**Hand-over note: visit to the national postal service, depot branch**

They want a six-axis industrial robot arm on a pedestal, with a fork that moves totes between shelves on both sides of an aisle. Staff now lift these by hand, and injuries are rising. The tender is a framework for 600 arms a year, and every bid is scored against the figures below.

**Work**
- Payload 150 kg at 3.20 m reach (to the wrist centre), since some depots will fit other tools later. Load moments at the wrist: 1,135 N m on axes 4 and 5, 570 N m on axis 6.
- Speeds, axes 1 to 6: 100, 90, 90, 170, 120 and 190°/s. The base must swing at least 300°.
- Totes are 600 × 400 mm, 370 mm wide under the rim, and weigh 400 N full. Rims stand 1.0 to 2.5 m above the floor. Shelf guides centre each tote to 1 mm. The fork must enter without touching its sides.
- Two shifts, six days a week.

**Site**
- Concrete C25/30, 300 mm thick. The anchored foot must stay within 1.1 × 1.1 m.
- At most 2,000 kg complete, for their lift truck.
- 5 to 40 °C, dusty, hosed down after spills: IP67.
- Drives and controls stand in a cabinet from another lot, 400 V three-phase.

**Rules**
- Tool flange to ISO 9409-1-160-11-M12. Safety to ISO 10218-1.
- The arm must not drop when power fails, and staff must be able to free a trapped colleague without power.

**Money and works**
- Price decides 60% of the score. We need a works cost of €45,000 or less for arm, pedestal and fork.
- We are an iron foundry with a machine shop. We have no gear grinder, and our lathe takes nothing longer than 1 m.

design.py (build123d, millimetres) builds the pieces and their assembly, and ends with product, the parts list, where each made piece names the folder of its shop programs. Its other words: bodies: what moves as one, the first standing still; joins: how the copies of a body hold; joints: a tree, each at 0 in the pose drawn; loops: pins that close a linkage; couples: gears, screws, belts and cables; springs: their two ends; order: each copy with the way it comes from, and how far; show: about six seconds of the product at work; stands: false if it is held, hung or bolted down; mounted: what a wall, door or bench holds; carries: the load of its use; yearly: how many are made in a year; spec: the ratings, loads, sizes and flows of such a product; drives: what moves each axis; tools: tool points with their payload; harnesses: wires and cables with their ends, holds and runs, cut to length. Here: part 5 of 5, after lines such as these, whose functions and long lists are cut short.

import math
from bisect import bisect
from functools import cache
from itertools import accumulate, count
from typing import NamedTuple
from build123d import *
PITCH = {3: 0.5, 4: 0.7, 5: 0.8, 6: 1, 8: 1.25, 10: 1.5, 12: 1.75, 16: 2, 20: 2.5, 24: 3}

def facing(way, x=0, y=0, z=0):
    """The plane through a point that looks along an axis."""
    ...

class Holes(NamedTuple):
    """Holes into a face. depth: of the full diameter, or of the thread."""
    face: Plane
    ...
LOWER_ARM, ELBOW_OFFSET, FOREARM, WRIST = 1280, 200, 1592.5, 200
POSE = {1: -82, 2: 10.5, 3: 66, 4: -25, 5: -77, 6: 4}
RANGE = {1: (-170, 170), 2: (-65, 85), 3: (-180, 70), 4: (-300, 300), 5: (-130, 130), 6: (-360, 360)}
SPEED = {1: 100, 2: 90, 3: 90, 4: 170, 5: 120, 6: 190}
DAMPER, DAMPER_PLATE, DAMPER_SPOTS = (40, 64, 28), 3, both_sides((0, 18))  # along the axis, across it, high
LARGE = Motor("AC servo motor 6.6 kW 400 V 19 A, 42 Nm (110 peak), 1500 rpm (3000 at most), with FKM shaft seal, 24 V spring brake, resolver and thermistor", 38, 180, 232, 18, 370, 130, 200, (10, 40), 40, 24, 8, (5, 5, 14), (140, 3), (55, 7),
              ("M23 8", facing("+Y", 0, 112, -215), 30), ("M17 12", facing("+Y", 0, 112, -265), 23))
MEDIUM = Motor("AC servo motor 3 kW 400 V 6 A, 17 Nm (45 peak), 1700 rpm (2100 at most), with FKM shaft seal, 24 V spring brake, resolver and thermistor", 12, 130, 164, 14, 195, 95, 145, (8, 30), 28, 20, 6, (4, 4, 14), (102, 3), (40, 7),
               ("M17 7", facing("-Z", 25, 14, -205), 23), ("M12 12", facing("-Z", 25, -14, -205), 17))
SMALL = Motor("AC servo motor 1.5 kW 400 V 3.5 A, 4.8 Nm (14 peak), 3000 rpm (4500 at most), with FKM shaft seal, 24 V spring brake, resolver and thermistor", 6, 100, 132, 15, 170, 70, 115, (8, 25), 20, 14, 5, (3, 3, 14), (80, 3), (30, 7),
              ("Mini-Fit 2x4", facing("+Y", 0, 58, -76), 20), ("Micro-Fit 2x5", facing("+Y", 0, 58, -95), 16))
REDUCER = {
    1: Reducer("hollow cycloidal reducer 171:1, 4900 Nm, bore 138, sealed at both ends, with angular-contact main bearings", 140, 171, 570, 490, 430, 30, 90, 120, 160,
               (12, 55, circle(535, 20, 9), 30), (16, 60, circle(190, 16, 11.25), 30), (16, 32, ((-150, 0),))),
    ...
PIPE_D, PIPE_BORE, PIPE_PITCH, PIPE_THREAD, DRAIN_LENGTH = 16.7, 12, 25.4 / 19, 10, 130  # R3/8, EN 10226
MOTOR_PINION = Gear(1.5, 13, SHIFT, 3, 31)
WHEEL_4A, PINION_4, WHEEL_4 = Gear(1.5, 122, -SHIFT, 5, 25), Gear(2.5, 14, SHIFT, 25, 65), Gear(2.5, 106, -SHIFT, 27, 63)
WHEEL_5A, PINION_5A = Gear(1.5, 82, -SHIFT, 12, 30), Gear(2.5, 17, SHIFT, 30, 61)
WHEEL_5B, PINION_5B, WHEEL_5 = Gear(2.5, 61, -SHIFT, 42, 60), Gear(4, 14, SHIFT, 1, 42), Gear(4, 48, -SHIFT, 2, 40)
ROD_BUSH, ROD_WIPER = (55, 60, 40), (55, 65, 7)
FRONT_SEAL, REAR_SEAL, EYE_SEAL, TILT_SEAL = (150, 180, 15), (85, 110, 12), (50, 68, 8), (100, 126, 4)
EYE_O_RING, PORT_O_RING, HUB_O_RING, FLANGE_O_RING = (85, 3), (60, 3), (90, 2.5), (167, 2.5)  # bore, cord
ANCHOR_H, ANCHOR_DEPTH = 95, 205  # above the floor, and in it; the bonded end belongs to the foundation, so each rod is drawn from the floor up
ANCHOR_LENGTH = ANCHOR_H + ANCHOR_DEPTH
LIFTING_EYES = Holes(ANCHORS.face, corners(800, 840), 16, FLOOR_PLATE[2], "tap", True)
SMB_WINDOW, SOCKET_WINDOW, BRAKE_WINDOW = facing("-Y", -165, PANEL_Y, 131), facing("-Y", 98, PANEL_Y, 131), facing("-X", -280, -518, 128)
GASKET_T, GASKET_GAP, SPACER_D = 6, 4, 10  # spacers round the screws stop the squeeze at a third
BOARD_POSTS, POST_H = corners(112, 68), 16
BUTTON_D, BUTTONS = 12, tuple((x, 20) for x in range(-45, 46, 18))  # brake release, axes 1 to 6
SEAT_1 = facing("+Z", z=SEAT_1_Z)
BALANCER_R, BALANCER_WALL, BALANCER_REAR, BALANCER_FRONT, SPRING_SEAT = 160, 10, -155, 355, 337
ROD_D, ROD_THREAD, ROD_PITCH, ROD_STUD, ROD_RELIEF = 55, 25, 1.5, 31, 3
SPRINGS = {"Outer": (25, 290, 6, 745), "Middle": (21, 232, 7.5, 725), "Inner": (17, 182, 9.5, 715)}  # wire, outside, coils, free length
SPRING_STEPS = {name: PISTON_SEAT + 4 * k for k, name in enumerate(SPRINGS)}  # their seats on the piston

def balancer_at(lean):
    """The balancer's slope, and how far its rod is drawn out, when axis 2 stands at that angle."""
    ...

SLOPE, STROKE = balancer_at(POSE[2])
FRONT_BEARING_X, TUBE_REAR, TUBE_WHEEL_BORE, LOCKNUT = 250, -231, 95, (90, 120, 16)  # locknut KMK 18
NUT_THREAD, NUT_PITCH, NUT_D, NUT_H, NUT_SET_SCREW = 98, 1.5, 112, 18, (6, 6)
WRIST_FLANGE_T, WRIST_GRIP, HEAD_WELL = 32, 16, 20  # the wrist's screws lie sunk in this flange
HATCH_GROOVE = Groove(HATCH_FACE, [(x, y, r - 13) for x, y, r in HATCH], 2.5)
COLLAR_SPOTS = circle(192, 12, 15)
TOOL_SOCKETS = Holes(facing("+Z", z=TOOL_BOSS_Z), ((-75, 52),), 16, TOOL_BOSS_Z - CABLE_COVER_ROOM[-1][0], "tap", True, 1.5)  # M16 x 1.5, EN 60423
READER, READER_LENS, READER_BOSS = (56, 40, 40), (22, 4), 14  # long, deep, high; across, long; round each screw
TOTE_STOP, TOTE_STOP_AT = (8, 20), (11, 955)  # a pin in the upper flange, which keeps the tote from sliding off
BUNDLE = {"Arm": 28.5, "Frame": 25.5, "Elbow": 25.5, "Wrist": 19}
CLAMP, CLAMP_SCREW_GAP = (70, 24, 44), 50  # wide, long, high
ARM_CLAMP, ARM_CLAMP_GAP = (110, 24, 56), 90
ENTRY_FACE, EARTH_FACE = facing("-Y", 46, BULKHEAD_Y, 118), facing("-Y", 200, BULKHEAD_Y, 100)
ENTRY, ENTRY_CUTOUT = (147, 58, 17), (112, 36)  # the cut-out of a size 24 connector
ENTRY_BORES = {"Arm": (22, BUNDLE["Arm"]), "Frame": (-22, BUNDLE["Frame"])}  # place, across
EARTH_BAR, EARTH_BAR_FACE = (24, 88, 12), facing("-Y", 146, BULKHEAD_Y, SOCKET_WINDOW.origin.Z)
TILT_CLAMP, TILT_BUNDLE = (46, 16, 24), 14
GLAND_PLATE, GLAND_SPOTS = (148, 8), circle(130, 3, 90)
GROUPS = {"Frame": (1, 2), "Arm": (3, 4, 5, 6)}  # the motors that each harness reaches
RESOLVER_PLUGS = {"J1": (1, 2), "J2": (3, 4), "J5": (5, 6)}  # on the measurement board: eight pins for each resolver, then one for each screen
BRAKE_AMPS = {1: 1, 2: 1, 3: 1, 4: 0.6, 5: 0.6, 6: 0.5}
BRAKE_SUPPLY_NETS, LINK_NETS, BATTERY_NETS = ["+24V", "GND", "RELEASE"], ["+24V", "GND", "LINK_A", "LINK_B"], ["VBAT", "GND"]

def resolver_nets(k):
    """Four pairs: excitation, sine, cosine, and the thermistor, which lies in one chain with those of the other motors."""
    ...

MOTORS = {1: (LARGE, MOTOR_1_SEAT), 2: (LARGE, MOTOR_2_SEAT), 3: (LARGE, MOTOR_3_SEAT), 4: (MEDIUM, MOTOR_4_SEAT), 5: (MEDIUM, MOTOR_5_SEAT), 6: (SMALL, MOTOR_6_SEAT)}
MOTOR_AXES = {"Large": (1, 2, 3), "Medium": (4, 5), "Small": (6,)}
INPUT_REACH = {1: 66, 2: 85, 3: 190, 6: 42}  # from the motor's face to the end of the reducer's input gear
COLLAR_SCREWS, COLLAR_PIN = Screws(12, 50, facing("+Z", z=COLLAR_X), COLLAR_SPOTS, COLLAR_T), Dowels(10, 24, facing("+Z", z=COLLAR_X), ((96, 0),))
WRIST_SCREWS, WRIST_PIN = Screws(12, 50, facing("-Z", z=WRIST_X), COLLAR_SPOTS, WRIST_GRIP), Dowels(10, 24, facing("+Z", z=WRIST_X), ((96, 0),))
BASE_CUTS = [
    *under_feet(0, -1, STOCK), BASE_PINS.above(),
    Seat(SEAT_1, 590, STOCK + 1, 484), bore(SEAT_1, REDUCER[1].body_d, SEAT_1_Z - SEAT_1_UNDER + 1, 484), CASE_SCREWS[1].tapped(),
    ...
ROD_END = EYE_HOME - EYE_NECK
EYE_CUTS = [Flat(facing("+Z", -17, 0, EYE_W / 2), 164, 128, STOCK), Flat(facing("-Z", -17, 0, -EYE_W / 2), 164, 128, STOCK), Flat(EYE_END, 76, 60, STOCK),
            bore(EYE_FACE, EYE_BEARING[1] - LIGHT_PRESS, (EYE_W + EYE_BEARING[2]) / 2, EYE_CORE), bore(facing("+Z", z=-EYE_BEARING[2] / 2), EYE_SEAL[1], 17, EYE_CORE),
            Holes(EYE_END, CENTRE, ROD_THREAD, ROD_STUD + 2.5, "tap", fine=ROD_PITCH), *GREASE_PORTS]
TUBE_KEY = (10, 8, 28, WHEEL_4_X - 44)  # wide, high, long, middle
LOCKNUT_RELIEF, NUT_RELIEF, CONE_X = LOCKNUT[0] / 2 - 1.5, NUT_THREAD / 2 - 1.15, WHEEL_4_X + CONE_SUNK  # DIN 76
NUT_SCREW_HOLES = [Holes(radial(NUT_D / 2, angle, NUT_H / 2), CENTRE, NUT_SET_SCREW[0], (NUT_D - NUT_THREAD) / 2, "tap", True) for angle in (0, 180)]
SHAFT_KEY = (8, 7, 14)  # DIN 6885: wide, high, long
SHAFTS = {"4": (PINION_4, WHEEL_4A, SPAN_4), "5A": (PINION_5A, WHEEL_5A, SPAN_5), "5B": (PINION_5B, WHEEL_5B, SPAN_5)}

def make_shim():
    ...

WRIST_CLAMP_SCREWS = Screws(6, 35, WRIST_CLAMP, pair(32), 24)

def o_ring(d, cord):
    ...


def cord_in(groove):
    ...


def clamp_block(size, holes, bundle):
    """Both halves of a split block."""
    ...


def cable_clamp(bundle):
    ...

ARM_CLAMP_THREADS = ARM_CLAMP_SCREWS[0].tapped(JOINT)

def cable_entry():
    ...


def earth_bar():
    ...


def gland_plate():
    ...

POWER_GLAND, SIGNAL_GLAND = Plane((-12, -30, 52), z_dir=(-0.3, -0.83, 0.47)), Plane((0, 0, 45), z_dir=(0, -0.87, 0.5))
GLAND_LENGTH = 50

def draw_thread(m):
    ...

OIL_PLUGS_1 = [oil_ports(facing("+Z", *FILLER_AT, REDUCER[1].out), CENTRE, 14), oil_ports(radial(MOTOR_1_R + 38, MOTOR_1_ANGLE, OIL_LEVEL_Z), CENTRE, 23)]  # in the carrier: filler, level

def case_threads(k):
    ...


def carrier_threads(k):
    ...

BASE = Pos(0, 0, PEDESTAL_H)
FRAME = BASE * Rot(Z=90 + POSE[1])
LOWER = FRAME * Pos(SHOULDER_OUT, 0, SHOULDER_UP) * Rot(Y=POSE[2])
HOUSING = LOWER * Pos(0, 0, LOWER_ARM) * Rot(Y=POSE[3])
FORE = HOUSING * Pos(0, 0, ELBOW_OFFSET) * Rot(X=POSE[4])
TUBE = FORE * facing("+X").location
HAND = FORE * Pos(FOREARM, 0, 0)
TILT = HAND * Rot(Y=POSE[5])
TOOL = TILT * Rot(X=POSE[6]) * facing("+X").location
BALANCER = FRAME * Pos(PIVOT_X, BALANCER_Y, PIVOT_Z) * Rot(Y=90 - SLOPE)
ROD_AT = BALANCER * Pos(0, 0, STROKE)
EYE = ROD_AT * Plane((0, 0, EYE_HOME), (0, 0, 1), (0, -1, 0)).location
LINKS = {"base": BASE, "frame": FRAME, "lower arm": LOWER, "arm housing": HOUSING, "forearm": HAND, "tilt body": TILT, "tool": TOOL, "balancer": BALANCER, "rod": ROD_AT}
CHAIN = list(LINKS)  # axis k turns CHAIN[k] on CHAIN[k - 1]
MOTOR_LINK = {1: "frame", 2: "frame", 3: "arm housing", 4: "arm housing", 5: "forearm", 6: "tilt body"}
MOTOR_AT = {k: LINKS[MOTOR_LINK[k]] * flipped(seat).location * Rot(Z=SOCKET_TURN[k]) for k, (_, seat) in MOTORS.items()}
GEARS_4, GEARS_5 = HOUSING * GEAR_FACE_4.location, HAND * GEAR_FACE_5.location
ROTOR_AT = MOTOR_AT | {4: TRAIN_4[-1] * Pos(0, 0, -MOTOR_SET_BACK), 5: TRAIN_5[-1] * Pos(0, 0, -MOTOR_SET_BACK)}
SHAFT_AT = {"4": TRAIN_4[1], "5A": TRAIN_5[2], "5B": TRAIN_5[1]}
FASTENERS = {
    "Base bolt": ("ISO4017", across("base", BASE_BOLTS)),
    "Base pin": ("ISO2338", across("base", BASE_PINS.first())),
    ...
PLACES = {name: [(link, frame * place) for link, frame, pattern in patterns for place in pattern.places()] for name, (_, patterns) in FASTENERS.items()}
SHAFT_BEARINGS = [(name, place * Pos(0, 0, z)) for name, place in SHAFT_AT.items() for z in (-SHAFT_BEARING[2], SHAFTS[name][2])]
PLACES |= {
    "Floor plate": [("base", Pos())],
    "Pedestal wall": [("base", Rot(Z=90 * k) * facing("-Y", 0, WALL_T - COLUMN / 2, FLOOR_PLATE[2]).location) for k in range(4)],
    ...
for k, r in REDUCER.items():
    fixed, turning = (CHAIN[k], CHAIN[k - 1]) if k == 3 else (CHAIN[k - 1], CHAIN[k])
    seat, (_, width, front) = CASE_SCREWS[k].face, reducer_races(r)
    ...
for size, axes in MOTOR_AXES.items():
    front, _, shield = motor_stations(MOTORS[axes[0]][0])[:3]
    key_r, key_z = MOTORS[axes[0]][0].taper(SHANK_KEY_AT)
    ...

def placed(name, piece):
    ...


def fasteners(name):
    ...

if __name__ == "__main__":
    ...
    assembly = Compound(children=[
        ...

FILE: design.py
        *placed("Hatch O-ring", cord_in(HATCH_GROOVE)),  # Hatch O-ring
        *placed("Flange O-ring", o_ring(*FLANGE_O_RING)),  # Flange O-ring
        *placed("Shim", make_shim()),  # Shim
        *placed("Arm cable clamp", cable_clamp("Arm")),  # Arm cable clamp
        *placed("Frame cable clamp", cable_clamp("Frame")),  # Frame cable clamp
        *placed("Elbow cable clamp", cable_clamp("Elbow")),  # Elbow cable clamp
        *placed("Wrist cable clamp", cable_clamp("Wrist")),  # Wrist cable clamp
        *placed("Inner clamp", clamp_block(ARM_CLAMP, ARM_CLAMP_THREADS, BUNDLE["Arm"])),  # Inner clamp
        *placed("Cable entry gland", cable_entry()),  # Cable entry gland
        *fasteners("Entry screw"),  # Entry screw
        *placed("Earth bar", earth_bar()),  # Earth bar
        *fasteners("Earth bar screw"),  # Earth bar screw
        *fasteners("Earth screw"),  # Earth screw
        *placed("Tilt cable clamp", clamp_block(TILT_CLAMP, WRIST_CLAMP_SCREWS.clear(Plane.XY), TILT_BUNDLE)),  # Tilt cable clamp
        *placed("Gland plate", gland_plate()),  # Gland plate
        *fasteners("Clamp screw"),  # Clamp screw
        *fasteners("Arm clamp screw"),  # Arm clamp screw
        *fasteners("Wrist clamp screw"),  # Wrist clamp screw
        *fasteners("Gland screw"),  # Gland screw
    ])


# ---------------------------------------------------------------- what the pieces are

WHITE, CREAM, GREY = "#d9dcd8 paint", "#d8dcc4 paint", "#9aa3a6 paint"
MADE = {
    ("mild steel S235", CREAM): ["Floor plate", "Pedestal wall", "Top plate"],
    ("ductile iron", WHITE): ["Base", "Frame", "Lower arm", "Arm housing", "Forearm tube", "Forearm extension", "Wrist housing", "Tilt body", "Balancer housing", "Guide sleeve", "Rod eye"],
    ("ductile iron", "cast iron"): ["Piston"],
    ("aluminium A356", WHITE): ["Rear cover", "Gear cover", "Cable cover"],
    ("aluminium 6061-T6", WHITE): ["Ear cap"],
    ("mild steel S235", WHITE): ["Balancer lid"],
    ("steel DC01", WHITE): ["Dome cap"],
    ("steel DC01", "black paint"): ["Hatch"],
    ("steel DC01", GREY): ["Board cover", "Brake panel", "Connector plate"],
    ("foam", "black rubber"): ["Small gasket", "Wide gasket"],
    ("FR4", "green plastic"): ["Measurement board", "Brake board"],
    ("acetal (POM)", "white plastic"): ["Cable sleeve"],
    ("alloy steel 42CrMo4", "steel"): ["Pull rod", "Crank pin", "Pivot pin", "Tool disc", "Stop pin"],
    ("steel C45", "steel"): ["Eye cover", "Hollow trunnion", "Centring ring", "Port ring", "Crank spacer", "Pivot spacer", "Preload nut"],
    ("steel DC01", "steel"): ["Shim"],
    ("spring steel", "blackened steel"): [f"{name} spring" for name in SPRINGS],
    ("case-hardening steel 16MnCr5", "steel"): ["Motor pinion", "Tube wheel", "Tilt wheel", *(f"{piece} {name}" for name in SHAFTS for piece in ("Pinion shaft", "Wheel"))],
    ("aluminium 6061-T6", "#d6c9a6 paint"): ["Fork adapter", "Tine block", "Left tine", "Right tine"],
    ("aluminium 6061-T6", GREY): ["Button guard"],
}


def female(*patterns):
    return [{"male": False, "d": h.d, "pitch": h.pitch, "from": list(h.face.from_local_coords((x, y, 0))), "to": list(h.face.from_local_coords((x, y, -h.depth)))}
            for h in patterns if isinstance(h, Holes) and h.kind == "tap" for x, y in h.spots]


def thread(d, z0, z1, male=True, pitch=None):
    return [{"male": male, "d": d, "pitch": pitch or PITCH[d], "from": [0, 0, z0], "to": [0, 0, z1]}]


def bought(name, finish="steel", material="steel C45", **more):
    return {"bought": name, "finish": finish, "material": material, **more}


def bearing(piece, name, grams):
    return {f"{piece} {half}": bought(name, material="bearing steel 100Cr6", grams=round(grams * share)) for half, share in (("outer", 0.7), ("inner", 0.3))}


def parallel_key(size):
    return bought("parallel key DIN 6885 A {} x {} x {}".format(*size))


def seal(size):
    return bought("radial shaft seal {} x {} x {}, NBR".format(*size), "black rubber", "rubber NBR")


PIECES = {name: {"folder": name.lower().replace(" ", "_"), "material": material, "finish": finish} for (material, finish), names in MADE.items() for name in names}
for name, cuts in {"Floor plate": [LIFTING_EYES], "Base": BASE_CUTS, "Rod eye": EYE_CUTS}.items():
    PIECES[name]["threads"] = female(*cuts)
PIECES["Preload nut"]["threads"] = thread(NUT_THREAD, 0, NUT_H, False, NUT_PITCH) + female(*NUT_SCREW_HOLES)
PIECES["Forearm tube"]["threads"] = thread(NUT_THREAD, CONE_X - NUT_H - 1, CONE_X - 3, pitch=NUT_PITCH)
PIECES["Pull rod"]["threads"] = thread(ROD_THREAD, ROD_END + ROD_RELIEF, ROD_END + ROD_STUD, pitch=ROD_PITCH)
PIECES |= {name: {"bought": f"{standard} {'M' * (standard != 'ISO2338')}{patterns[0][2].d}x{patterns[0][2].length}"} for name, (standard, patterns) in FASTENERS.items()}
for name in ("Tilt wheel screw", "Motor pinion screw", *(f"Pinion {k} screw" for k in REDUCER)):
    PIECES[name]["bought"] += " 12.9"
PIECES["Grease screw"]["bought"] += " with thread sealant"
PIECES["Forearm screw"]["finish"] = WHITE  # their heads are painted over
PIECES |= {
    "Lifting eye": bought("eye bolt DIN 580 M16, shank shortened to 24", "zinc steel", threads=thread(16, 0, -24)),
    "Anchor stud": bought(f"bonded anchor rod M20 x {ANCHOR_LENGTH}, class 8.8, with injection mortar for a hole of 24 x {ANCHOR_DEPTH} in concrete C25/30", "zinc steel", "bolt steel 23MnB4",
                          threads=thread(20, 0, -ANCHOR_H)),
    "Anchor washer": {"bought": "ISO7089 M20"}, "Anchor nut": {"bought": "ISO4032 M20"}, "Base washer": {"bought": "ISO7089 M24"},
    "Tote stop": {"bought": "ISO2338 {}x{}".format(*TOTE_STOP)}, "Earth bar": bought("earth bar with 16 screw terminals in two rows to 10 mm2", "brass", "brass C360"),
    "Standoff": bought(f"blind self-clinching standoff M3 x {POST_H}", "zinc steel", threads=thread(3, POST_H, POST_H - 8, False)),
    "Blind nut": bought("blind self-clinching nut M4", "zinc steel", threads=thread(4, -1.4, 8, False)),
    "Spacer": bought(f"spacer sleeve 6.4 x {SPACER_D} x {GASKET_GAP}", "zinc steel"),
    **{f"{name} O-ring": {"bought": "ORING {}x{}".format(*size)} for name, size in {"Eye": EYE_O_RING, "Port": PORT_O_RING, "Hub": HUB_O_RING, "Flange": FLANGE_O_RING, "Large": LARGE.o_ring, "Medium": MEDIUM.o_ring,
                                                                                "Small": SMALL.o_ring, **{f"Reducer {k}": REDUCER[k].o_ring for k in (2, 3, 6)}}.items()},
    "Cover O-ring": bought("endless round cord 2.5, 1250 long, NBR", "black rubber", "rubber NBR"), "Hatch O-ring": bought("endless round cord 2.5, 370 long, NBR", "black rubber", "rubber NBR"),
    "Brake button": bought("push button 12 mm, IP67 with its panel seal, momentary, 60 V 2 A, with board pins", "chrome", "stainless steel 304", grams=6, threads=thread(BUTTON_D, POST_H, 0, pitch=0.75)),
    "Button nut": bought("panel nut M12 x 0.75", "chrome", "brass C360", threads=thread(BUTTON_D, 0, -2, False, 0.75)),
    "Battery": bought("lithium battery pack 3.6 V 5 Ah, primary, in a plastic case with two ears, with fuse and lead", "blue plastic", "ABS", grams=55),
    **{f"Power {half}": bought("modular heavy-duty connector, size 32 B, 690 V 40 A, with screw terminals for 0.5 to 6 mm2, leading earth contact and locking lever", "black plastic", "aluminium A380", grams=grams) for half, grams in (("socket", 220), ("plug", 520))},
    **{f"Signal {half}": bought("M23 signal connector, 12 poles, flange socket and angled plug", "black plastic", "zinc", grams=grams) for half, grams in (("socket", 60), ("plug", 130))},
    "Tool socket": bought("M12 bulkhead socket, 4 poles, 60 V 4 A, IP67, thread M16 x 1.5 with O-ring", "chrome", "brass C360", grams=22, threads=thread(TOOL_SOCKETS.d, 0, -12, pitch=TOOL_SOCKETS.pitch)),
    "Code reader": bought("fixed-mount code reader, 24 V 0.1 A, trigger input and match output, IP67, with lead and angled M12 plug", "black plastic", "ABS", grams=110),
    **bearing("Pivot bearing", "spherical plain bearing GE 50 UK-2RS, 50 x 75 x 35, PTFE-lined, maintenance-free, sealed on both sides", 540), **bearing("Eye bearing", "spherical roller bearing 21308, 40 x 90 x 23, with lubrication groove and holes (W33)", 750),
    **bearing("Front bearing", "tapered roller bearing 32926, 130 x 180 x 32", 2400), **bearing("Taper bearing", "tapered roller bearing 32920, 100 x 140 x 25", 1150),
    **bearing("Shaft bearing", "cylindrical roller bearing NJ 205 C3, 25 x 52 x 15", 140),
    "Rod wiper": bought("rod wiper {} x {} x {}, NBR".format(*ROD_WIPER), "black rubber", "rubber NBR"),
    "Rod bush": bought("plain bush 55 x 60 x 40, bronze with PTFE", "bronze", "phosphor bronze"),
    "Eye seal": seal(EYE_SEAL), "Rear seal": seal(REAR_SEAL), "Front seal": seal(FRONT_SEAL), "Tilt seal": seal(TILT_SEAL),  # the last is a slim one, moulded to order
    "Damper": bought("polyurethane block buffer {} x {} x {}, 95 Shore A, bonded to a steel plate with two holes".format(*DAMPER), "black rubber", "TPU", grams=130),
    "Wrist damper": bought("rubber buffer 40 x 15, type D, with stud M8 x 20", "black rubber", "rubber NR", grams=50, threads=thread(8, 0, -20)),
    "Shaft key": parallel_key(SHAFT_KEY), "Tube key": parallel_key(TUBE_KEY),
    "Preload nut screw": bought("set screw M{} x {} with brass tip".format(*NUT_SET_SCREW), "blackened steel", threads=thread(NUT_SET_SCREW[0], 0, -NUT_SET_SCREW[1])),
    **{name: bought("hardened diamond locating pin {} x {}, shank r6, lands f7".format(*patterns[0][2]), material="bearing steel 100Cr6") for name, (standard, patterns) in FASTENERS.items() if standard == "diamond"},
    "Drain pipe": bought(f"barrel nipple EN 10241 R3/8 x {DRAIN_LENGTH}", "zinc steel", "mild steel S235",
                         threads=[t for z in (0, DRAIN_LENGTH - PIPE_THREAD) for t in thread(PIPE_D, z, z + PIPE_THREAD, pitch=PIPE_PITCH)]),
    "Drain cap": bought("hexagon cap EN 10241 Rp3/8", "zinc steel", "mild steel S235", threads=thread(PIPE_D, 0, PIPE_THREAD + 2, False, PIPE_PITCH)),
    "Locknut": bought("locknut KMK 18, M90 x 2, with locking screw", threads=thread(LOCKNUT[0], 0, LOCKNUT[2], False, 2)),
    "Oil plug": bought("oil plug DIN 908 M12 x 1.5 with bonded seal", "zinc steel", threads=thread(12, 0, -10.5, pitch=1.5)),
    **{f"{name} cable clamp": bought(f"split cable clamp block for {d} mm", "black plastic", "PA6") for name, d in (BUNDLE | {"Tilt": TILT_BUNDLE}).items()},
    "Inner clamp": bought(f"split cable clamp block for {BUNDLE['Arm']} mm, with two M8 threads", "aluminium", "aluminium 6061-T6", threads=female(ARM_CLAMP_THREADS)),
    "Cable entry gland": bought("split EMC cable entry gland, size 24, IP67, metallised, with screen contacts, gasket and strain relief", "black plastic", "PA6"),
    "Gland plate": bought(f"split cable gland plate for {BUNDLE['Wrist']} mm, IP67, with gasket", "#d9dcd8 plastic", "PA6"),
}
for k, r in REDUCER.items():
    PIECES |= {f"Reducer {k} case": bought(r.name, WHITE, grams=330 * r.kg, threads=female(*case_threads(k))), f"Reducer {k} carrier": bought(r.name, grams=600 * r.kg, threads=female(carrier_threads(k), *OIL_PLUGS_1 * (k == 1))),
               f"Reducer {k} main bearing": bought(r.name, "chrome", "bearing steel 100Cr6"), f"Reducer {k} seal": bought(r.name, "black rubber", "rubber NBR"),
               f"Reducer {k} input gear": bought(r.name, "blackened steel", "case-hardening steel 16MnCr5")}
for size, axes in MOTOR_AXES.items():
    motor = MOTORS[axes[0]][0]
    shares = {"case": (0.24, WHITE), "stator": (0.38, "copper"), "rotor": (0.22, "steel"), "bearing": (0.02, "chrome"), "brake": (0.11, "blackened steel"), "resolver": (0.01, "brass")}
    PIECES |= {f"{size} motor {part}": bought(motor.name, finish, grams=round(1000 * motor.kg * share)) for part, (share, finish) in shares.items()}
    PIECES[f"{size} motor seal"] = bought(motor.name, "black rubber", "rubber FKM")
    PIECES[f"{size} motor rotor"]["threads"] = female(draw_thread(motor))
    PIECES[f"{size} pinion key"] = parallel_key(motor.key)


def copies(name, *numbers):
    return [f"{name}-{k}" for k in numbers or range(1, len(PLACES[name]) + 1)]


def motor_part(k, part):
    size = next(size for size, axes in MOTOR_AXES.items() if k in axes)
    return f"{size} {part}", MOTOR_AXES[size].index(k) + 1


def of_motor(k, part):
    return copies(*motor_part(k, part))[0]


def pinion_of(k):
    return (f"Reducer {k} input gear", 1) if k in REDUCER else ("Motor pinion", k - 3)


def point(frame, *xyz):
    return list((frame * Pos(*xyz)).position) if xyz else list(frame.position)


def way(frame, *xyz):
    return list((frame * Pos(*(xyz or (0, 0, 1)))).position - frame.position)


BODIES = {link: [] for link in LINKS}
for name, places in PLACES.items():
    for copy, (link, _) in zip(copies(name), places):
        BODIES.setdefault(link, []).append(copy)

PRESSED = {
    "Base pin": ["Top plate-1"], "Base diamond pin": ["Top plate-1"], "Standoff": ["Board cover-1"] * 4 + ["Brake panel-1"] * 4 + ["Connector plate-1"] * 2,
    **{f"Carrier {k} pin": [f"Reducer {k} carrier-1"] for k in REDUCER},
    "Port ring": ["Frame-1"], "Ear cap": ["Frame-1"] * 2, "Rod bush": ["Guide sleeve-1"] * 2, "Rod wiper": ["Guide sleeve-1"], "Piston": ["Pull rod-1"], "Eye cover": ["Rod eye-1"], "Eye seal": ["Rod eye-1", "Eye cover-1"], "Eye bearing outer": ["Rod eye-1"],
    "Front bearing outer": ["Arm housing-1"], "Front bearing inner": ["Forearm tube-1"], "Front seal": ["Arm housing-1"], "Rear seal": ["Rear cover-1"], "Tilt seal": ["Wrist housing-1"] * 2,
    "Taper bearing outer": ["Arm housing-1", "Wrist housing-1", "Wrist housing-1"], "Taper bearing inner": ["Forearm tube-1", "Tilt wheel-1", "Hollow trunnion-1"],
    "Shaft bearing outer": ["Arm housing-1", "Rear cover-1", *["Wrist housing-1", "Gear cover-1"] * 2],
    "Shaft bearing inner": [f"Pinion shaft {name}-1" for name, _ in SHAFT_BEARINGS], **{f"Wheel {name}": [f"Pinion shaft {name}-1"] for name in SHAFTS}, "Tube wheel": ["Forearm tube-1"],
    **dict.fromkeys(("Gear case pin", "Gear case diamond pin"), ["Arm housing-1", "Wrist housing-1"]),
    "Tilt wheel pin": ["Tilt body-1"] * 2, "Flange pin": ["Forearm tube-1", "Forearm extension-1"], "Tool pin": ["Tool disc-1"],
    "Tote stop": ["Left tine-1", "Right tine-1"],
}
# Parallel pins and bushes are drawn at their nominal size, and their own tolerance (m6, r6) gives the interference
# Both gear covers, reducer 1, and the balancer's lid, guide and caps lie on flange sealant, as does the tilt body's cap
# The balancer's screws, the rod's thread and the screws under oil have threadlocker, and all others are torqued; socket screws are of class 12.9
JOINS = [
    *([wall, plate, "weld"] for k, wall in enumerate(copies("Pedestal wall")) for plate in ("Floor plate-1", "Top plate-1", f"Pedestal wall-{(k + 1) % 4 + 1}")),  # MAG fillets
    *([copy, seat, "press"] for name, seats in PRESSED.items() for copy, seat in zip(copies(name), seats)),
    *([button, "Brake board-1", "solder"] for button in copies("Brake button")),
]

# ---------------------------------------------------------------- motion


def hinge(name, fixed, moves, frame, axis=(0, 0, 1), **more):
    return {"name": name, "type": "hinge", "on": fixed, "moves": moves, "at": point(frame), "axis": way(frame, *axis), **more}


AXES = {1: (FRAME * SEAT_1.location, (0, 0, 1)), 2: (LOWER, (0, 1, 0)), 3: (HOUSING, (0, 1, 0)), 4: (FORE, (1, 0, 0)), 5: (HAND, (0, 1, 0)), 6: (TILT * Pos(WRIST, 0, 0), (1, 0, 0))}
SLOPES = [balancer_at(lean)[0] - SLOPE for lean in range(RANGE[2][0], RANGE[2][1] + 1)]
JOINTS = [
    *(hinge(f"axis {k}", CHAIN[k - 1], CHAIN[k], *AXES[k], range=[end - POSE[k] for end in RANGE[k]]) for k in AXES),
    hinge("balancer pivot", "frame", "balancer", BALANCER, (0, -1, 0), range=[math.floor(min(SLOPES)), math.ceil(max(SLOPES))]),
    {"name": "balancer rod", "type": "slide", "on": "balancer", "moves": "rod", "at": point(BALANCER), "axis": way(BALANCER), "range": [-STROKE - 1, balancer_at(RANGE[2][1])[1] - STROKE + 1]},
    *(hinge(f"shaft {name}", MOTOR_LINK[int(name[0])], f"shaft {name}", place) for name, place in SHAFT_AT.items()),
    *(hinge(f"rotor {k}", MOTOR_LINK[k], f"rotor {k}", place) for k, place in ROTOR_AT.items()),
]
STAGES = [("shaft 4", "axis 4", WHEEL_4.teeth / PINION_4.teeth, "Pinion shaft 4-1", "Tube wheel-1"), ("rotor 4", "shaft 4", -WHEEL_4A.teeth / MOTOR_PINION.teeth, "Motor pinion-1", "Wheel 4-1"),
          ("shaft 5B", "axis 5", WHEEL_5.teeth / PINION_5B.teeth, "Pinion shaft 5B-1", "Tilt wheel-1"), ("shaft 5A", "shaft 5B", -WHEEL_5B.teeth / PINION_5A.teeth, "Pinion shaft 5A-1", "Wheel 5B-1"),
          ("rotor 5", "shaft 5A", -WHEEL_5A.teeth / MOTOR_PINION.teeth, "Motor pinion-2", "Wheel 5A-1")]
COUPLES = [*({"follows": f"rotor {k}", "drive": f"axis {k}", "ratio": r.ratio, "between": [f"Reducer {k} input gear-1", f"Reducer {k} carrier-1"], "unit": True} for k, r in REDUCER.items()),
           *({"follows": follows, "drive": drive, "ratio": ratio, "between": list(between)} for follows, drive, ratio, *between in STAGES)]
# N m at the joint: the motor's torque times ratio and efficiency (0.85 cycloidal, 0.98 a spur stage), or the gearing's limit if that is less
# A reducer's rating is the mean over a cycle for its life. Motor 3 holds 6890 without end, and 150 kg with the wrist's largest moment ask 5670 of it.
TORQUE = {1: (4900, 11000), 2: (6890, 15200), 3: (4900, 12250), 4: (1160, 2200), 5: (1240, 1800), 6: (570, 1400)}
WRIST_LOAD = {4: 1135, 5: 1135, 6: 570}


def posture(turn, lean, elbow, roll=0):
    """Joint values with the fork level."""
    tilt, roll = math.radians(lean + elbow), math.radians(roll)
    bend = -math.atan2(math.sin(tilt), math.cos(tilt) * math.cos(roll))
    spin = math.atan2(-math.sin(roll) * math.cos(tilt), math.cos(roll) * math.cos(tilt) * math.cos(bend) - math.sin(tilt) * math.sin(bend))
    return {f"axis {k}": round(angle - POSE[k], 1) for k, angle in enumerate((turn, lean, elbow, *map(math.degrees, (roll, bend, spin))), 1)}


# The fork slides under a tote's rim, lifts it, draws back, swings to a high shelf on the other side, sets it down and returns.
SHOW = [{"move": posture(*angles), "seconds": seconds} for *angles, seconds in [
    (-82, 26, 42, 0, 1), (-82, 23, 41, 0, 0.4), (-82, 4, 62, 0, 0.8), (90, -22, 30, 20, 2), (90, 12, 2, 0, 1), (90, 12, 5, 0, 0.4), (90, -22, 33, 0, 0.8), (*list(POSE.values())[:4], 2)]]

# ---------------------------------------------------------------- order of assembly

UP, DOWN = (0, 0, 1), (0, 0, -1)


def put(name, travel=0, *numbers, side=UP, together=()):
    """Steps that bring these copies in from that side of their own frames; those that come the same way share a step."""
    steps = []
    for copy in copies(name, *numbers):
        come = [round(v, 6) for v in way(PLACES[name][int(copy.rpartition("-")[2]) - 1][1], *side)]
        if steps and steps[-1]["from"] == come:
            steps[-1]["put"].append(copy)
        else:
            steps.append({"put": [copy, *together], "from": come, "travel": travel})
    return steps if travel else [{"put": steps[0]["put"]}]


def fasten(name, *patterns):
    """Steps for the screws or pins of these patterns, counted from 1; all of them if none is named."""
    steps, first = [], 1
    for k, (_, _, pattern) in enumerate(FASTENERS[name][1], 1):
        if k in patterns or not patterns:
            steps += put(name, pattern.length + 2, *range(first, first + len(pattern.spots)))
        first += len(pattern.spots)
    return steps


def fit_bearing(name, travel, number=1, side=UP):
    return put(f"{name} outer", travel, number, side=side, together=copies(f"{name} inner", number))


def built(name, steps, frame, travel, side=UP):
    """A sub-assembly that is built on the bench and then brought in."""
    return [{"group": name, "steps": steps}, {"put": [f"@{name}"], "from": way(frame, *side), "travel": travel}]


def fit_reducer(k, travel):
    """With no travel, the steps on the bench only."""
    steps = put(f"Reducer {k} case", travel * (k == 1), together=[copy for part in ("carrier", "main bearing", "seal") for copy in copies(f"Reducer {k} {part}")])
    if k == 1:
        return steps + put("Port O-ring", 10)
    steps += fasten(f"Carrier {k} pin") + put(f"Reducer {k} O-ring", 90, side=DOWN)
    return built(f"reducer {k}", steps, PLACES[f"Reducer {k} case"][0][1], travel) if travel else steps


def fit_motor(k):
    (case, n), (pinion, number) = motor_part(k, "motor case"), pinion_of(k)
    inside = [*(of_motor(k, f"motor {part}") for part in ("stator", "rotor", "seal", "brake", "resolver")), *copies(motor_part(k, "motor bearing")[0], 2 * n - 1, 2 * n)]
    keyed = built(f"pinion {k}", put(pinion, 0, number) + put(motor_part(k, "pinion key")[0], 10, n, side=(1, 0, 0)), MOTOR_AT[k], 40)
    screw = fasten(f"Pinion {k} screw") if k in REDUCER else fasten("Motor pinion screw", number)
    steps = put(case, 0, n, together=inside) + keyed + screw + put(motor_part(k, "O-ring")[0], INPUT_REACH.get(k, 65) + 5, n)
    return built(f"motor {k}", steps, MOTOR_AT[k], 280, DOWN) + fasten(f"Motor {k} screw")


def fit_shaft(name):
    pinion, wheel, _ = SHAFTS[name]
    steps = put(f"Pinion shaft {name}") + put("Shaft key", 15, list(SHAFTS).index(name) + 1, side=(1, 0, 0)) + put(f"Wheel {name}", 50, side=DOWN if wheel.z0 < pinion.z0 else UP)
    return built(f"gear shaft {name}", steps, SHAFT_AT[name], 90)


def led_in(copy, frame, *moves):
    return [{"put": [copy], "path": [way(frame, *move) for move in moves]}]


def between_flanges(screws, first):
    """These screws come from the side, into the gap between the two flanges of the extension."""
    return [step for k, (x, y) in enumerate(screws.spots, first) for step in led_in(f"Forearm screw-{k}", TUBE * screws.face.location, (0, 0, screws.length + WRIST_FLANGE_T - screws.grip + 2), (x, y, 0))]


PEDESTAL_STEPS = [*put("Floor plate"), *(step for k in (1, 2, 3, 4) for step in put("Pedestal wall", 560, k, side=(0, 1, 0))), *put("Top plate", 50), *put("Lifting eye", 30),
                  *put("Anchor stud", ANCHOR_DEPTH + 30), *put("Anchor washer", 75), *put("Anchor nut", 75), *fasten("Base pin"), *fasten("Base diamond pin")]
EYE_STEPS = [*put("Rod eye"), *put("Eye seal", 12, 1), *fit_bearing("Eye bearing", 45),
             *built("eye cover", [*put("Eye cover"), *put("Eye O-ring", 12, side=DOWN), *put("Eye seal", 12, 2)], EYE, 20), *put("Crank spacer", 20, side=DOWN), *fasten("Grease screw")]
# A press holds the piston in until the eye is on. A jack, screwed to the lid, then pushes the rod out to meet the crank, and the cap goes on last
BALANCER_STEPS = [
    *put("Balancer housing"), *built("guide", [*put("Guide sleeve"), *put("Rod bush", 45, 1, side=DOWN), *put("Rod bush", 52, 2), *put("Rod wiper", 12)], BALANCER, 220), *fasten("Guide screw"),
    *(step for name in SPRINGS for step in put(f"{name} spring", 500, side=DOWN)), *built("piston", [*put("Pull rod"), *put("Piston", 560)], BALANCER, 570, DOWN),
    *built("eye", EYE_STEPS, BALANCER, 35), *put("Balancer lid", 20), *fasten("Lid screw")]
UPPER_ARM_STEPS = [
    *put("Arm housing"), *fit_bearing("Front bearing", 60), *put("Front seal", 20), *put("Forearm tube", 540), *fit_bearing("Taper bearing", 130), *put("Preload nut", 105), *put("Preload nut screw", 10),
    *put("Tube key", 15, side=(1, 0, 0)), *fit_bearing("Shaft bearing", 20), *fit_shaft("4"), *put("Tube wheel", 105), *put("Locknut", 40), *fasten("Gear case pin", 1), *fasten("Gear case diamond pin", 1),
    *built("rear cover", [*put("Rear cover"), *fit_bearing("Shaft bearing", 90, 2, DOWN), *put("Rear seal", 100, side=DOWN)], GEARS_4, 110), *fasten("Gear cover screw"),
    *fit_reducer(3, 130), *fasten("Reducer 3 screw"), *fit_motor(3), *fit_motor(4),
    *fasten("Flange pin", 1), *built("extension", [*put("Forearm extension"), *put("Flange O-ring", 12)], TUBE, 30), *between_flanges(COLLAR_SCREWS, 1), *fasten("Flange pin", 2)]
TILT_STEPS = [*put("Tilt body"), *built("drive 6", [*fit_reducer(6, 0), *fit_motor(6)], TOOL, 230), *fasten("Reducer 6 screw"), *put("Oil plug", 12, 11, 12),
              *put("Tool disc", 20), *fasten("Carrier 6 screw"), *put("Dome cap", 20, 2), *fasten("Cap screw", 2), *put("Hub O-ring", 10)]
WRIST_STEPS = [
    *put("Wrist housing"), *put("Wrist damper", 25), *put("Tilt seal", 35, side=DOWN), *fit_bearing("Shaft bearing", 20, 3), *fit_bearing("Shaft bearing", 20, 5),
    *built("tilt body", TILT_STEPS, HAND, 330, (1, 0, 0)), *fit_bearing("Taper bearing", 30, 2), *fit_bearing("Taper bearing", 30, 3),
    *put("Tilt wheel pin", 55), *put("Tilt wheel", 45), *fasten("Tilt wheel screw"), *put("Shim", 40), *put("Hollow trunnion", 45), *fasten("Trunnion screw"),
    *fit_shaft("5A"), *fit_shaft("5B"), *fit_motor(5), *fasten("Gear case pin", 2), *fasten("Gear case diamond pin", 2),
    *built("gear cover", [*put("Gear cover"), *fit_bearing("Shaft bearing", 82, 4, DOWN), *fit_bearing("Shaft bearing", 82, 6, DOWN)], GEARS_5, 92), *fasten("Wrist cover screw"),
    *put("Tilt cable clamp", 20), *fasten("Wrist clamp screw")]
PANEL_STEPS = [
    *put("Small gasket", 20), *put("Wide gasket", 20), *put("Spacer", 10),
    *built("measurement unit", [*put("Board cover"), *put("Standoff", 20, 1, 2, 3, 4), *put("Measurement board", 20), *fasten("Board screw", 1)], SMB_WINDOW.location, 45),
    *built("brake release unit", [*put("Brake panel"), *put("Blind nut", 10, 9, 10), *put("Standoff", 20, 5, 6, 7, 8), *put("Brake button", 20), *put("Button nut", 20, side=DOWN), *put("Brake board", 20),
                                  *fasten("Board screw", 2), *put("Button guard", 20), *fasten("Guard screw")], BRAKE_WINDOW.location, 45),
    *built("connector plate", [*put("Connector plate"), *put("Blind nut", 10, *range(1, 9)), *put("Standoff", 20, 9, 10), *put("Battery", 20), *fasten("Board screw", 3), *put("Power socket", 30), *put("Signal socket", 30),
                               *fasten("Socket screw")], SOCKET_WINDOW.location, 45),
    *fasten("Panel screw"), *put("Power plug", 30), *put("Signal plug", 30)]
# The harnesses are drawn in before the wrist goes on, and every split clamp and gland is then closed round them.
CLAMP_STEPS = [
    *put("Cable entry gland", 240), *fasten("Entry screw"), *(step for bundle in BUNDLE for step in put(f"{bundle} cable clamp", 20)), *fasten("Clamp screw"),
    *led_in("Inner clamp-1", LOWER, (0, 12, 0), (-75, 0, -258), (0, -150, 0)), *led_in("Inner clamp-2", LOWER, (0, 12, 0), (-40, 0, 225), (0, -150, 0)), *fasten("Arm clamp screw"),
    *put("Gland plate", 20), *fasten("Gland screw")]
ORDER = [
    *PEDESTAL_STEPS, *built("base", [*put("Base"), *put("Earth bar", 240), *put("Earth bar screw", 250), *fasten("Earth screw")], BASE, 40), *put("Base washer", 10), *fasten("Base bolt"),
    *put("Stop pin", 50), *fasten("Stop pin screw"), *fit_reducer(1, 150), *fasten("Reducer 1 screw"), *put("Drain pipe", DRAIN_LENGTH), *put("Drain cap", 15), *fasten("Carrier 1 pin"), *put("Cable sleeve", 180),
    *put("Frame", 80), *put("Carrier 1 screw", 330), *put("Damper", 25, 1, 2), *fasten("Damper screw", 1, 2), *put("Port ring", 150),
    *fit_reducer(2, 170), *fasten("Reducer 2 screw"), *fit_motor(1), *fit_motor(2),
    *built("lower arm", [*put("Lower arm"), *put("Damper", 25, 3, 4), *fasten("Damper screw", 3, 4)], LOWER, 60, (0, -1, 0)), *fasten("Carrier 2 screw"),
    *built("upper arm", UPPER_ARM_STEPS, HOUSING, 60, (0, 1, 0)), *fasten("Carrier 3 screw"), *CLAMP_STEPS, *built("wrist", WRIST_STEPS, TUBE, 40), *between_flanges(WRIST_SCREWS, len(COLLAR_SPOTS) + 1),
    *built("balancer", BALANCER_STEPS, BALANCER, 700, DOWN), *put("Pivot spacer", 60), *fit_bearing("Pivot bearing", 60, 1), *fit_bearing("Pivot bearing", 60, 2), *put("Pivot pin", 70), *put("Crank pin", 125),
    *fasten("Balancer pin screw"), *fasten("Crank screw"), *put("Ear cap", 30), *put("Dome cap", 20, 1), *fasten("Cap screw", 1), *put("Oil plug", 12, *range(1, 11)),
    *PANEL_STEPS, *put("Hatch O-ring", 10), *put("Hatch", 20), *fasten("Cap screw", 3),
    *built("cable cover", [*put("Cable cover"), *put("Cover O-ring", 10), *put("Tool socket", 15)], HAND, 70, (0, 1, 0)), *fasten("Cable cover screw"), *put("Code reader", 20), *fasten("Reader screw"),
    *put("Centring ring", 20), *fasten("Tool pin"),
    *built("fork", [*put("Fork adapter"), *put("Tine block", 20), *fasten("Block screw"), *put("Left tine", 20, side=(1, 0, 0)), *put("Right tine", 20, side=(1, 0, 0)), *fasten("Tine screw"),
                    *put("Tote stop", 10)], TOOL, 120), *fasten("Adapter screw"),
]

# ---------------------------------------------------------------- wiring
# The drives and the computer stand in their own cabinet; two floor cables end on the connector plate.
# Rails: 400 V three-phase from one cabinet drive for each motor (19 A on axes 1 to 3, 6 A on 4 and 5, 3.5 A on 6; three times that for seconds), by the power cable.
#        24 V, 5 A for the brakes, by the power cable, to the brake board; its diodes pass RELEASE to all six coils, and a button lifts one brake by hand.
#        24 V, 2 A and two signals for the tool, by the power cable, to the socket on the wrist, and by the tool lead to the code reader.
#        24 V, 0.1 A for the measurement board, by the signal cable with RS-485; without it the board pulses the resolvers from its 3.6 V battery, and counts on.
# Each motor has two screened torsion cables, one to each plug and sealed in its gland: a hybrid one with phases, earth and the brake's pair, and one of four pairs for resolver and thermistor.
# All keep jacket and screen through axis 1, where they lie loose in a braid and take the twist over a free metre, under the reducer and up its bore.
# A motor's screen is bonded all round in its plug and in the base's entry gland. Its jacket ends behind that gland, in the sealed room, and its drain wire goes on to the earth bar.
# A resolver's cable runs whole to the measurement board, which grounds its screen on a pin of its own; at the motor that pin is blind, so that no current flows in the screen.
# Across axis 5, inside the wrist, the cores of motor 6 and of its resolver run in two separate copper braids, which their drain wires join to the screens.
# The cabinet fuses each rail. The socket's leading earth contact goes by 6 mm2 to the earth bar, and that to a screw of its own in the base and to each motor's case, which earths its link.
# Stops: the cabinet's two channels (emergency stops, gate, enabling switch) open the drives' contactors and the contacts in RELEASE, so that all brakes close.

COLOURS = ("white", "brown", "green", "yellow", "grey", "pink", "blue", "red")
JACKET_LEFT = 20
EARTH_TERMINALS = {name: (6 - 12 * row, 28 - 8 * n) for row, names in enumerate(([*(f"PE{k}" for k in reversed(MOTORS)), "socket", "base"], [f"SCREEN{k}" for k in reversed(MOTORS)])) for n, name in enumerate(names)}
PHASES = {"U": "black", "V": "brown", "W": "grey"}
MOTOR_CABLE = {LARGE.name: (4, 13, 19), MEDIUM.name: (1, 8.8, 6), SMALL.name: (0.75, 8.2, 3.5)}  # mm2 of phases and earth, across, amps
BRAKE_MM2, DRAIN_MM2, RESOLVER_MM2, RESOLVER_CABLE_D = 0.5, 0.75, 0.14, 6.2
POLES = {"Frame": range(1, 10), "Arm": range(10, 26)}  # in the two frames of the power socket: three for each motor, then the brakes' supply or the tool's
TOOL_NETS = ["TOOL_24V", "TOOL_IN", "TOOL_0V", "TOOL_OUT"]
ANGLED = {1: way(FRAME, 0.33, -0.62, 0.71), 5: way(HAND, -1, 0, 0)}
POWER_FACE, SIGNAL_FACE = (PLACES[f"{name} socket"][0][1] for name in ("Power", "Signal"))

def end(copy, by, frame, spot=(0, 0, 0), out=UP, **more):
    row = list(Vector(way(frame, *out)).cross(Vector(more["exit"]))) if "exit" in more else way(frame, 1, 0, 0)
    return {"on": copy, "by": by, "at": point(frame, *spot), "out": way(frame, *out), "row": row, **more}


def hold(name, number, spot, along=(0, 1, 0), after=None):
    frame = PLACES[name][number - 1][1]
    return {"by": f"{name}-{number}", "at": point(frame, *spot), "along": way(frame, *along), "after": after or f"{name}-{number}"}


def run(frame, *stops, cover=None):
    """Ends, holds and free lengths in turn, and points in that frame."""
    via = [point(frame, *stop) if isinstance(stop, tuple) else stop for stop in stops]
    return {"via": via, "cover": cover} if cover else via


def cable(kind, d, start, finish, nets, amps, first=1):
    return {"kind": kind, "d": d, "from": start, "to": finish, "cores": [[net, str(first + n), str(1 + n), colour, amps] for n, (net, colour) in enumerate(zip(nets, COLOURS))]}


def jacket_end(holder, spot, along):
    """Just beyond a clamp or gland."""
    link, frame = PLACES[holder][0]
    return {"by": "strip", "body": link, "at": point(frame, *spot), "along": way(frame, *along)}


class Core(NamedTuple):
    """One core of a motor's cable. home: its terminal in the base."""
    net: str
    home: str
    mm2: float
    colour: str
    amps: float = 0

    def loose(self, start, finish):
        return [self.net, start, finish, f"{self.mm2} mm2 PTFE flex {self.colour}", self.amps]

    def between(self, first, last):
        return [self.net, str(first), str(last), f"{self.colour} {self.mm2} mm2", self.amps]


def power_cores(group, k):
    """In the order of the motor's pins."""
    n, (mm2, _, amps) = GROUPS[group].index(k), MOTOR_CABLE[MOTORS[k][0].name]
    return [*(Core(f"{phase}{k}", f"supply.{pole}", mm2, colour, amps) for (phase, colour), pole in zip(PHASES.items(), POLES[group][3 * n:])), Core("PE", f"earth bar.PE{k}", mm2, "green-yellow"),
            Core(f"BRAKE{k}", f"brakes.{n + 1}", BRAKE_MM2, "red", BRAKE_AMPS[k]), Core("GND", f"brakes.{n + 1 + len(GROUPS[group])}", BRAKE_MM2, "blue", BRAKE_AMPS[k]),
            Core(f"SCREEN{k}", f"earth bar.SCREEN{k}", DRAIN_MM2, "green")]


def resolver_cores(reference, k):
    """In the order of the resolver's pins; the last is the screen's drain wire."""
    n = RESOLVER_PLUGS[reference].index(k)
    return [*(Core(net, str(pin), RESOLVER_MM2, colour, 0.03) for pin, (net, colour) in enumerate(zip(resolver_nets(k), COLOURS), 8 * n + 1)), Core("GND", str(17 + n), RESOLVER_MM2, "black")]


def motor_harness(group, holds, runs, ends, cables, wires=()):
    """From its own frame of the power socket, the earth bar and its own plugs on the boards, through the bulkhead, to the motors of the group."""
    side, cables, wires, in_base, in_wrist = ENTRY_BORES[group][0], list(cables), list(wires), count(1), count(1)
    row, bar = math.copysign(17.5, side), PLACES["Earth bar"][0][1]
    poles = {str(pole): point(POWER_FACE, 12 * (n // 3) - 30, row + 10 * (n % 3 - 1), -20) for n, pole in enumerate([*POLES[group], *["PE"] * bool(wires)])}
    ends = ends | {"supply": end("Power socket-1", "screw", POWER_FACE, (0, row, -20), DOWN, pins=poles, amps=40, mm2=6), "brakes": {"board": "Brake board-1", "ref": f"J{list(GROUPS).index(group) + 1}"},
                   "jackets": jacket_end("Cable entry gland", (side, 0, ENTRY[2] / 2 + JACKET_LEFT), UP)}

    def lay(kind, d, start, finish, cores, firsts, stripped):
        lasts = [next(in_wrist) if stripped else pin for pin, _ in enumerate(cores, 1)]
        cables.append({"kind": kind, "d": d, "from": start, "to": "strip" if stripped else finish, "cores": [core.between(*pins) for core, *pins in zip(cores, firsts, lasts)]})
        wires.extend(core.loose(f"strip.{last}", f"{finish}.{pin}") for pin, (core, last) in enumerate(zip(cores, lasts), 1) if stripped)

    for k in GROUPS[group]:
        motor, reference = MOTORS[k][0], next(reference for reference, axes in RESOLVER_PLUGS.items() if k in axes)
        (mm2, d, _), power, signal = MOTOR_CABLE[motor.name], {next(in_base): core for core in power_cores(group, k)}, resolver_cores(reference, k)
        ends[f"resolvers {reference}"] = {"board": "Measurement board-1", "ref": reference}
        for name, (plug, mouth, _) in (("motor", motor.power), ("resolver", motor.signal)):
            ends[f"{name} {k}"] = end(of_motor(k, "motor case"), plug, MOTOR_AT[k] * mouth.location, **({"exit": ANGLED[k]} if k in ANGLED else {}))
        wires.extend(core.loose(f"jackets.{pin}", core.home) for pin, core in power.items())
        lay(f"7x{mm2} PTFE screened robot cable, hybrid with brake pair and drain wire", d, "jackets", f"motor {k}", power.values(), power, motor is SMALL)
        lay(f"9x{RESOLVER_MM2} PTFE screened robot cable, four twisted pairs and drain wire", RESOLVER_CABLE_D, f"resolvers {reference}", f"resolver {k}", signal, [core.home for core in signal], motor is SMALL)
    earths = {name: spot for name, spot in EARTH_TERMINALS.items() if any(f"earth bar.{name}" in wire for wire in wires)}
    ends["earth bar"] = end("Earth bar-1", "screw", bar, (0, sum(y for _, y in earths.values()) / len(earths), EARTH_BAR[2]), pins={name: point(bar, *spot, EARTH_BAR[2]) for name, spot in earths.items()}, mm2=10)
    holds = holds | {"base": hold("Cable entry gland", 1, (side, 0, ENTRY[2] / 2), UP), "frame": hold(f"{group} cable clamp", 1, IN_CLAMP)}
    return {"name": group, "after": copies("Carrier 3 screw")[-1], "ends": ends, "holds": holds, "runs": runs, "cables": cables, "wires": wires}


def lead(name, ends, stops, kind, d, nets, amps, cover=None, **more):
    """A harness of one cable."""
    first, last = ends
    return {"name": name, "ends": ends, "runs": [run(Pos(), first, *stops, last, cover=cover)], "cables": [cable(kind, d, first, last, nets, amps)], **more}


def floor_end(x, y, d):
    return {"by": "open", "at": [x, y, d / 2 + 1], "out": [0.8, 0.6, 0]}


IN_CLAMP, IN_INNER_CLAMP, IN_GLAND = (0, 0, CLAMP[2] / 2), (0, 0, ARM_CLAMP[2] / 2), (0, 0, GLAND_PLATE[1] / 2)
TOOL_SOCKET_AT = PLACES["Tool socket"][0][1]
HARNESSES = [
    motor_harness("Frame", {}, [
        *(run(BASE, start, length, "jackets", cover="ties") for start, length in (("supply", 280), ("resolvers J1", 330), ("brakes", 330), ("earth bar", 260))),
        ["earth bar", 160, "earth"], run(BASE, "supply", 480, (60, -545, 172), (-150, -540, 160), "brake supply"),
        ["jackets", JACKET_LEFT, "base"], run(BASE, "base", 985, (10, -250, 100), (-15, -90, 75), (-30, 25, 180), (-20, 20, 380), "frame", cover="braid"),
        run(FRAME, "frame", 335, (85, 130, 690), "motor 1"), run(FRAME, "frame", 355, (80, 140, 725), "resolver 1"),
        run(FRAME, "frame", 465, (70, 130, 770), (65, 265, 790), "motor 2"), run(FRAME, "frame", 545, (60, 140, 790), (60, 310, 800), "resolver 2"),
    ], {"brake supply": {"board": "Brake board-1", "ref": "J3"}, "earth": end("Earth screw-1", "ring M6", BASE * EARTH_FACE.location * Rot(Y=-90), out=(0, 1, 0))},
        [cable("3x0.75 cable", 5.8, "supply", "brake supply", BRAKE_SUPPLY_NETS, 4.7, POLES["Frame"][-3])],
        [["PE", "supply.PE", "earth bar.socket", "6 mm2 flex green-yellow"], ["PE", "earth bar.base", "earth.1", "6 mm2 flex green-yellow"]]),
    motor_harness("Arm", {
        "shoulder": hold("Inner clamp", 1, IN_INNER_CLAMP), "elbow": hold("Inner clamp", 2, IN_INNER_CLAMP),
        "top": hold("Arm cable clamp", 2, IN_CLAMP), "side": hold("Elbow cable clamp", 1, IN_CLAMP), "rear": hold("Wrist cable clamp", 1, IN_CLAMP),
        "tube": hold("Gland plate", 1, IN_GLAND, UP), "wrist": hold("Gland plate", 2, IN_GLAND, UP), "tilt": hold("Tilt cable clamp", 1, (0, 0, TILT_CLAMP[2] / 2), after="@wrist")}, [
        *(run(BASE, start, length, "jackets", cover="ties") for start, length in (("supply", 270), ("resolvers J2", 340), ("resolvers J5", 315), ("brakes", 385), ("earth bar", 185))),
        ["jackets", JACKET_LEFT, "base"], run(BASE, "base", 1035, (62, -250, 85), (48, -60, 15), (25, 38, 130), (15, -15, 330), "frame", cover="braid"),
        run(FRAME, "frame", 905, (210, -330, 500), (260, -410, 630), (330, -350, 790), "shoulder", cover="braid"), run(LOWER, "shoulder", 825, "elbow", cover="braid"),
        run(LOWER, "elbow", 785, (90, -322, 1230), (290, -270, 1280), "top", cover="braid"), run(HOUSING, "top", 295, (230, 98, 305), "side", cover="braid"),
        run(HOUSING, "top", 420, (225, 150, 310), (225, 222, 210), "motor 4"), run(HOUSING, "top", 395, (215, 150, 325), (205, 222, 235), "resolver 4"),
        run(HOUSING, "side", 325, (258, 185, 45), (245, 280, 2), "motor 3"), run(HOUSING, "side", 390, (270, 200, 40), (245, 330, 2), "resolver 3"),
        run(HOUSING, "side", 600, (190, 130, -50), (20, 120, -125), "rear", cover="braid"), run(HOUSING, "rear", 425, (-265, 105, -10), (-315, 45, 115), "tube", cover="braid"),
        run(FORE, "tube", 1440, "wrist", cover="braid"),
        run(HAND, "wrist", 287, (-410, 45, 6), (-375, 125, 12), "motor 5"), run(HAND, "wrist", 287, (-410, 45, -6), (-375, 125, -12), "resolver 5"),
        run(HAND, "wrist", 432, (-412, 45, 18), (-372, 128, 32), (-270, 140, 45), "tilt", cover="ties"),
        ["tilt", 14, "strip"], run(HAND, "strip", 226, (-45, 160, 8), (4, 125, 4), "motor 6", cover="copper braid"), run(HAND, "strip", 206, (-55, 152, -8), (-13, 122, -4), "resolver 6", cover="copper braid"),
        run(HAND, "wrist", 522, (-412, 45, -18), (-372, 128, -32), (-260, 140, -50), (-120, 128, -52), "tool"),
    ], {"tool": end("Tool socket-1", "solder", TOOL_SOCKET_AT, (0, 0, -12), DOWN, pitch=2.5), "strip": jacket_end("Tilt cable clamp", (0, 14, TILT_CLAMP[2] / 2), (0, 1, 0))},
        [cable("4x0.5 PTFE robot cable", 5.4, "supply", "tool", TOOL_NETS, 2, POLES["Arm"][-4])]),
    lead("Link", {"socket": end("Signal socket-1", "solder", SIGNAL_FACE, (0, 0, -20), DOWN, pitch=3), "board": {"board": "Measurement board-1", "ref": "J3"}},
         run(BASE, 360, (40, -535, 160), (-90, -535, 170)), "4x0.25 screened cable", 5.2, LINK_NETS, 0.1, after="@measurement unit"),
    lead("Battery", {"pack": end("Battery-1", "lead", PLACES["Battery"][0][1], (0, -15, 20), pitch=2), "board": {"board": "Measurement board-1", "ref": "J4"}},
         run(BASE, 195, (-50, -548, 150)), "2x0.25 cable", 3.6, BATTERY_NETS, 0.1, after="@measurement unit"),
    lead("Tool lead", {"wrist": end("Tool socket-1", "M12 4", TOOL_SOCKET_AT, (0, 0, 12), exit=way(HAND, 0.96, 0, -0.28)),
                       "reader": end("Code reader-1", "lead", PLACES["Code reader"][0][1] * facing("+X", READER[0] / 2, 0, READER[2] - 10).location, pitch=1)},
         run(HAND, 1125, (10, 255, -78), (91, 268, -109), (179, 274, -149), (267, 274, -175), (365, 274, -175), (438, 274, -122), (422, 274, -56), (340, 274, -12), (245, 274, 10), (124, 268, 14), (35, 250, 12)),
         "4x0.25 robot cable", 4.7, TOOL_NETS, 0.1, "conduit 10"),
    {"name": "Power cable", "ends": {"plug": end("Power socket-1", "heavy-duty", POWER_FACE * POWER_GLAND.location, (0, 0, GLAND_LENGTH), drawn="Power plug-1", amps=40), "cabinet": floor_end(-275, -1290, 26)},
     "runs": [run(Pos(), "plug", 1125, (72, -860, 330), (-30, -1050, 40), "cabinet", cover="grey sleeve")], "cables": [{"kind": "screened hybrid motor cable", "d": 26, "from": "plug", "to": "cabinet", "amps": MOTOR_CABLE[LARGE.name][2]}]},
    {"name": "Signal cable", "ends": {"plug": end("Signal socket-1", "M23 12", SIGNAL_FACE * SIGNAL_GLAND.location, (0, 0, GLAND_LENGTH), drawn="Signal plug-1"), "cabinet": floor_end(-295, -1272, 10)},
     "runs": [run(Pos(), "plug", 1160, (48, -845, 330), (-56, -1040, 30), "cabinet", cover="grey sleeve")], "cables": [cable("4x0.25 screened cable", 9, "plug", "cabinet", LINK_NETS, 0.1)]},
]

product = {
    "name": "Six-axis industrial robot arm, 150 kg at 3.20 m, with pedestal and tote fork",
    "yearly": 600,
    "pieces": PIECES,
    "bodies": BODIES,
    "joins": JOINS,
    "joints": JOINTS,
    "loops": [{"between": ["rod", "lower arm"], "at": point(EYE), "axis": way(EYE)}],
    "couples": COUPLES,
    "springs": [{"copy": f"{name} spring-1", "from": ["rod", point(ROD_AT, 0, 0, seat)], "to": ["balancer", point(BALANCER, 0, 0, SPRING_SEAT)]} for name, seat in SPRING_STEPS.items()],
    "drives": [{"joint": f"axis {k}", "by": [of_motor(k, "motor stator"), of_motor(k, "motor rotor")], "rated": rated, "peak": peak, "speed": SPEED[k], "brake": True} for k, (rated, peak) in TORQUE.items()],
    "tools": [{"on": "Tool disc-1", "at": point(TOOL, 0, 0, WRIST), "payload_kg": 150}],
    "harnesses": HARNESSES,
    "order": ORDER,
    "show": SHOW,
    "stands": False,
    "mounted": ["Floor plate-1", *copies("Anchor stud")],
    "carries": [{"on": ["Left tine-1", "Right tine-1"], "newtons": 400}],  # a full tote
    # the arm's 1280 kg, with 450 for the pedestal and 9 for the fork, which are estimates
    "spec": {"grams": 1739000, "volts": 400, "ip": 67, "mates": [["Tool disc-1", "PCD 160"]],
             "loads": [{"on": "Tool disc-1", "newtons": 1470, "way": [0, 0, -1], "at": point(TOOL, 0, 0, WRIST)}, *({"joint": f"axis {k}", "newton_metres": load} for k, load in WRIST_LOAD.items())]},
}
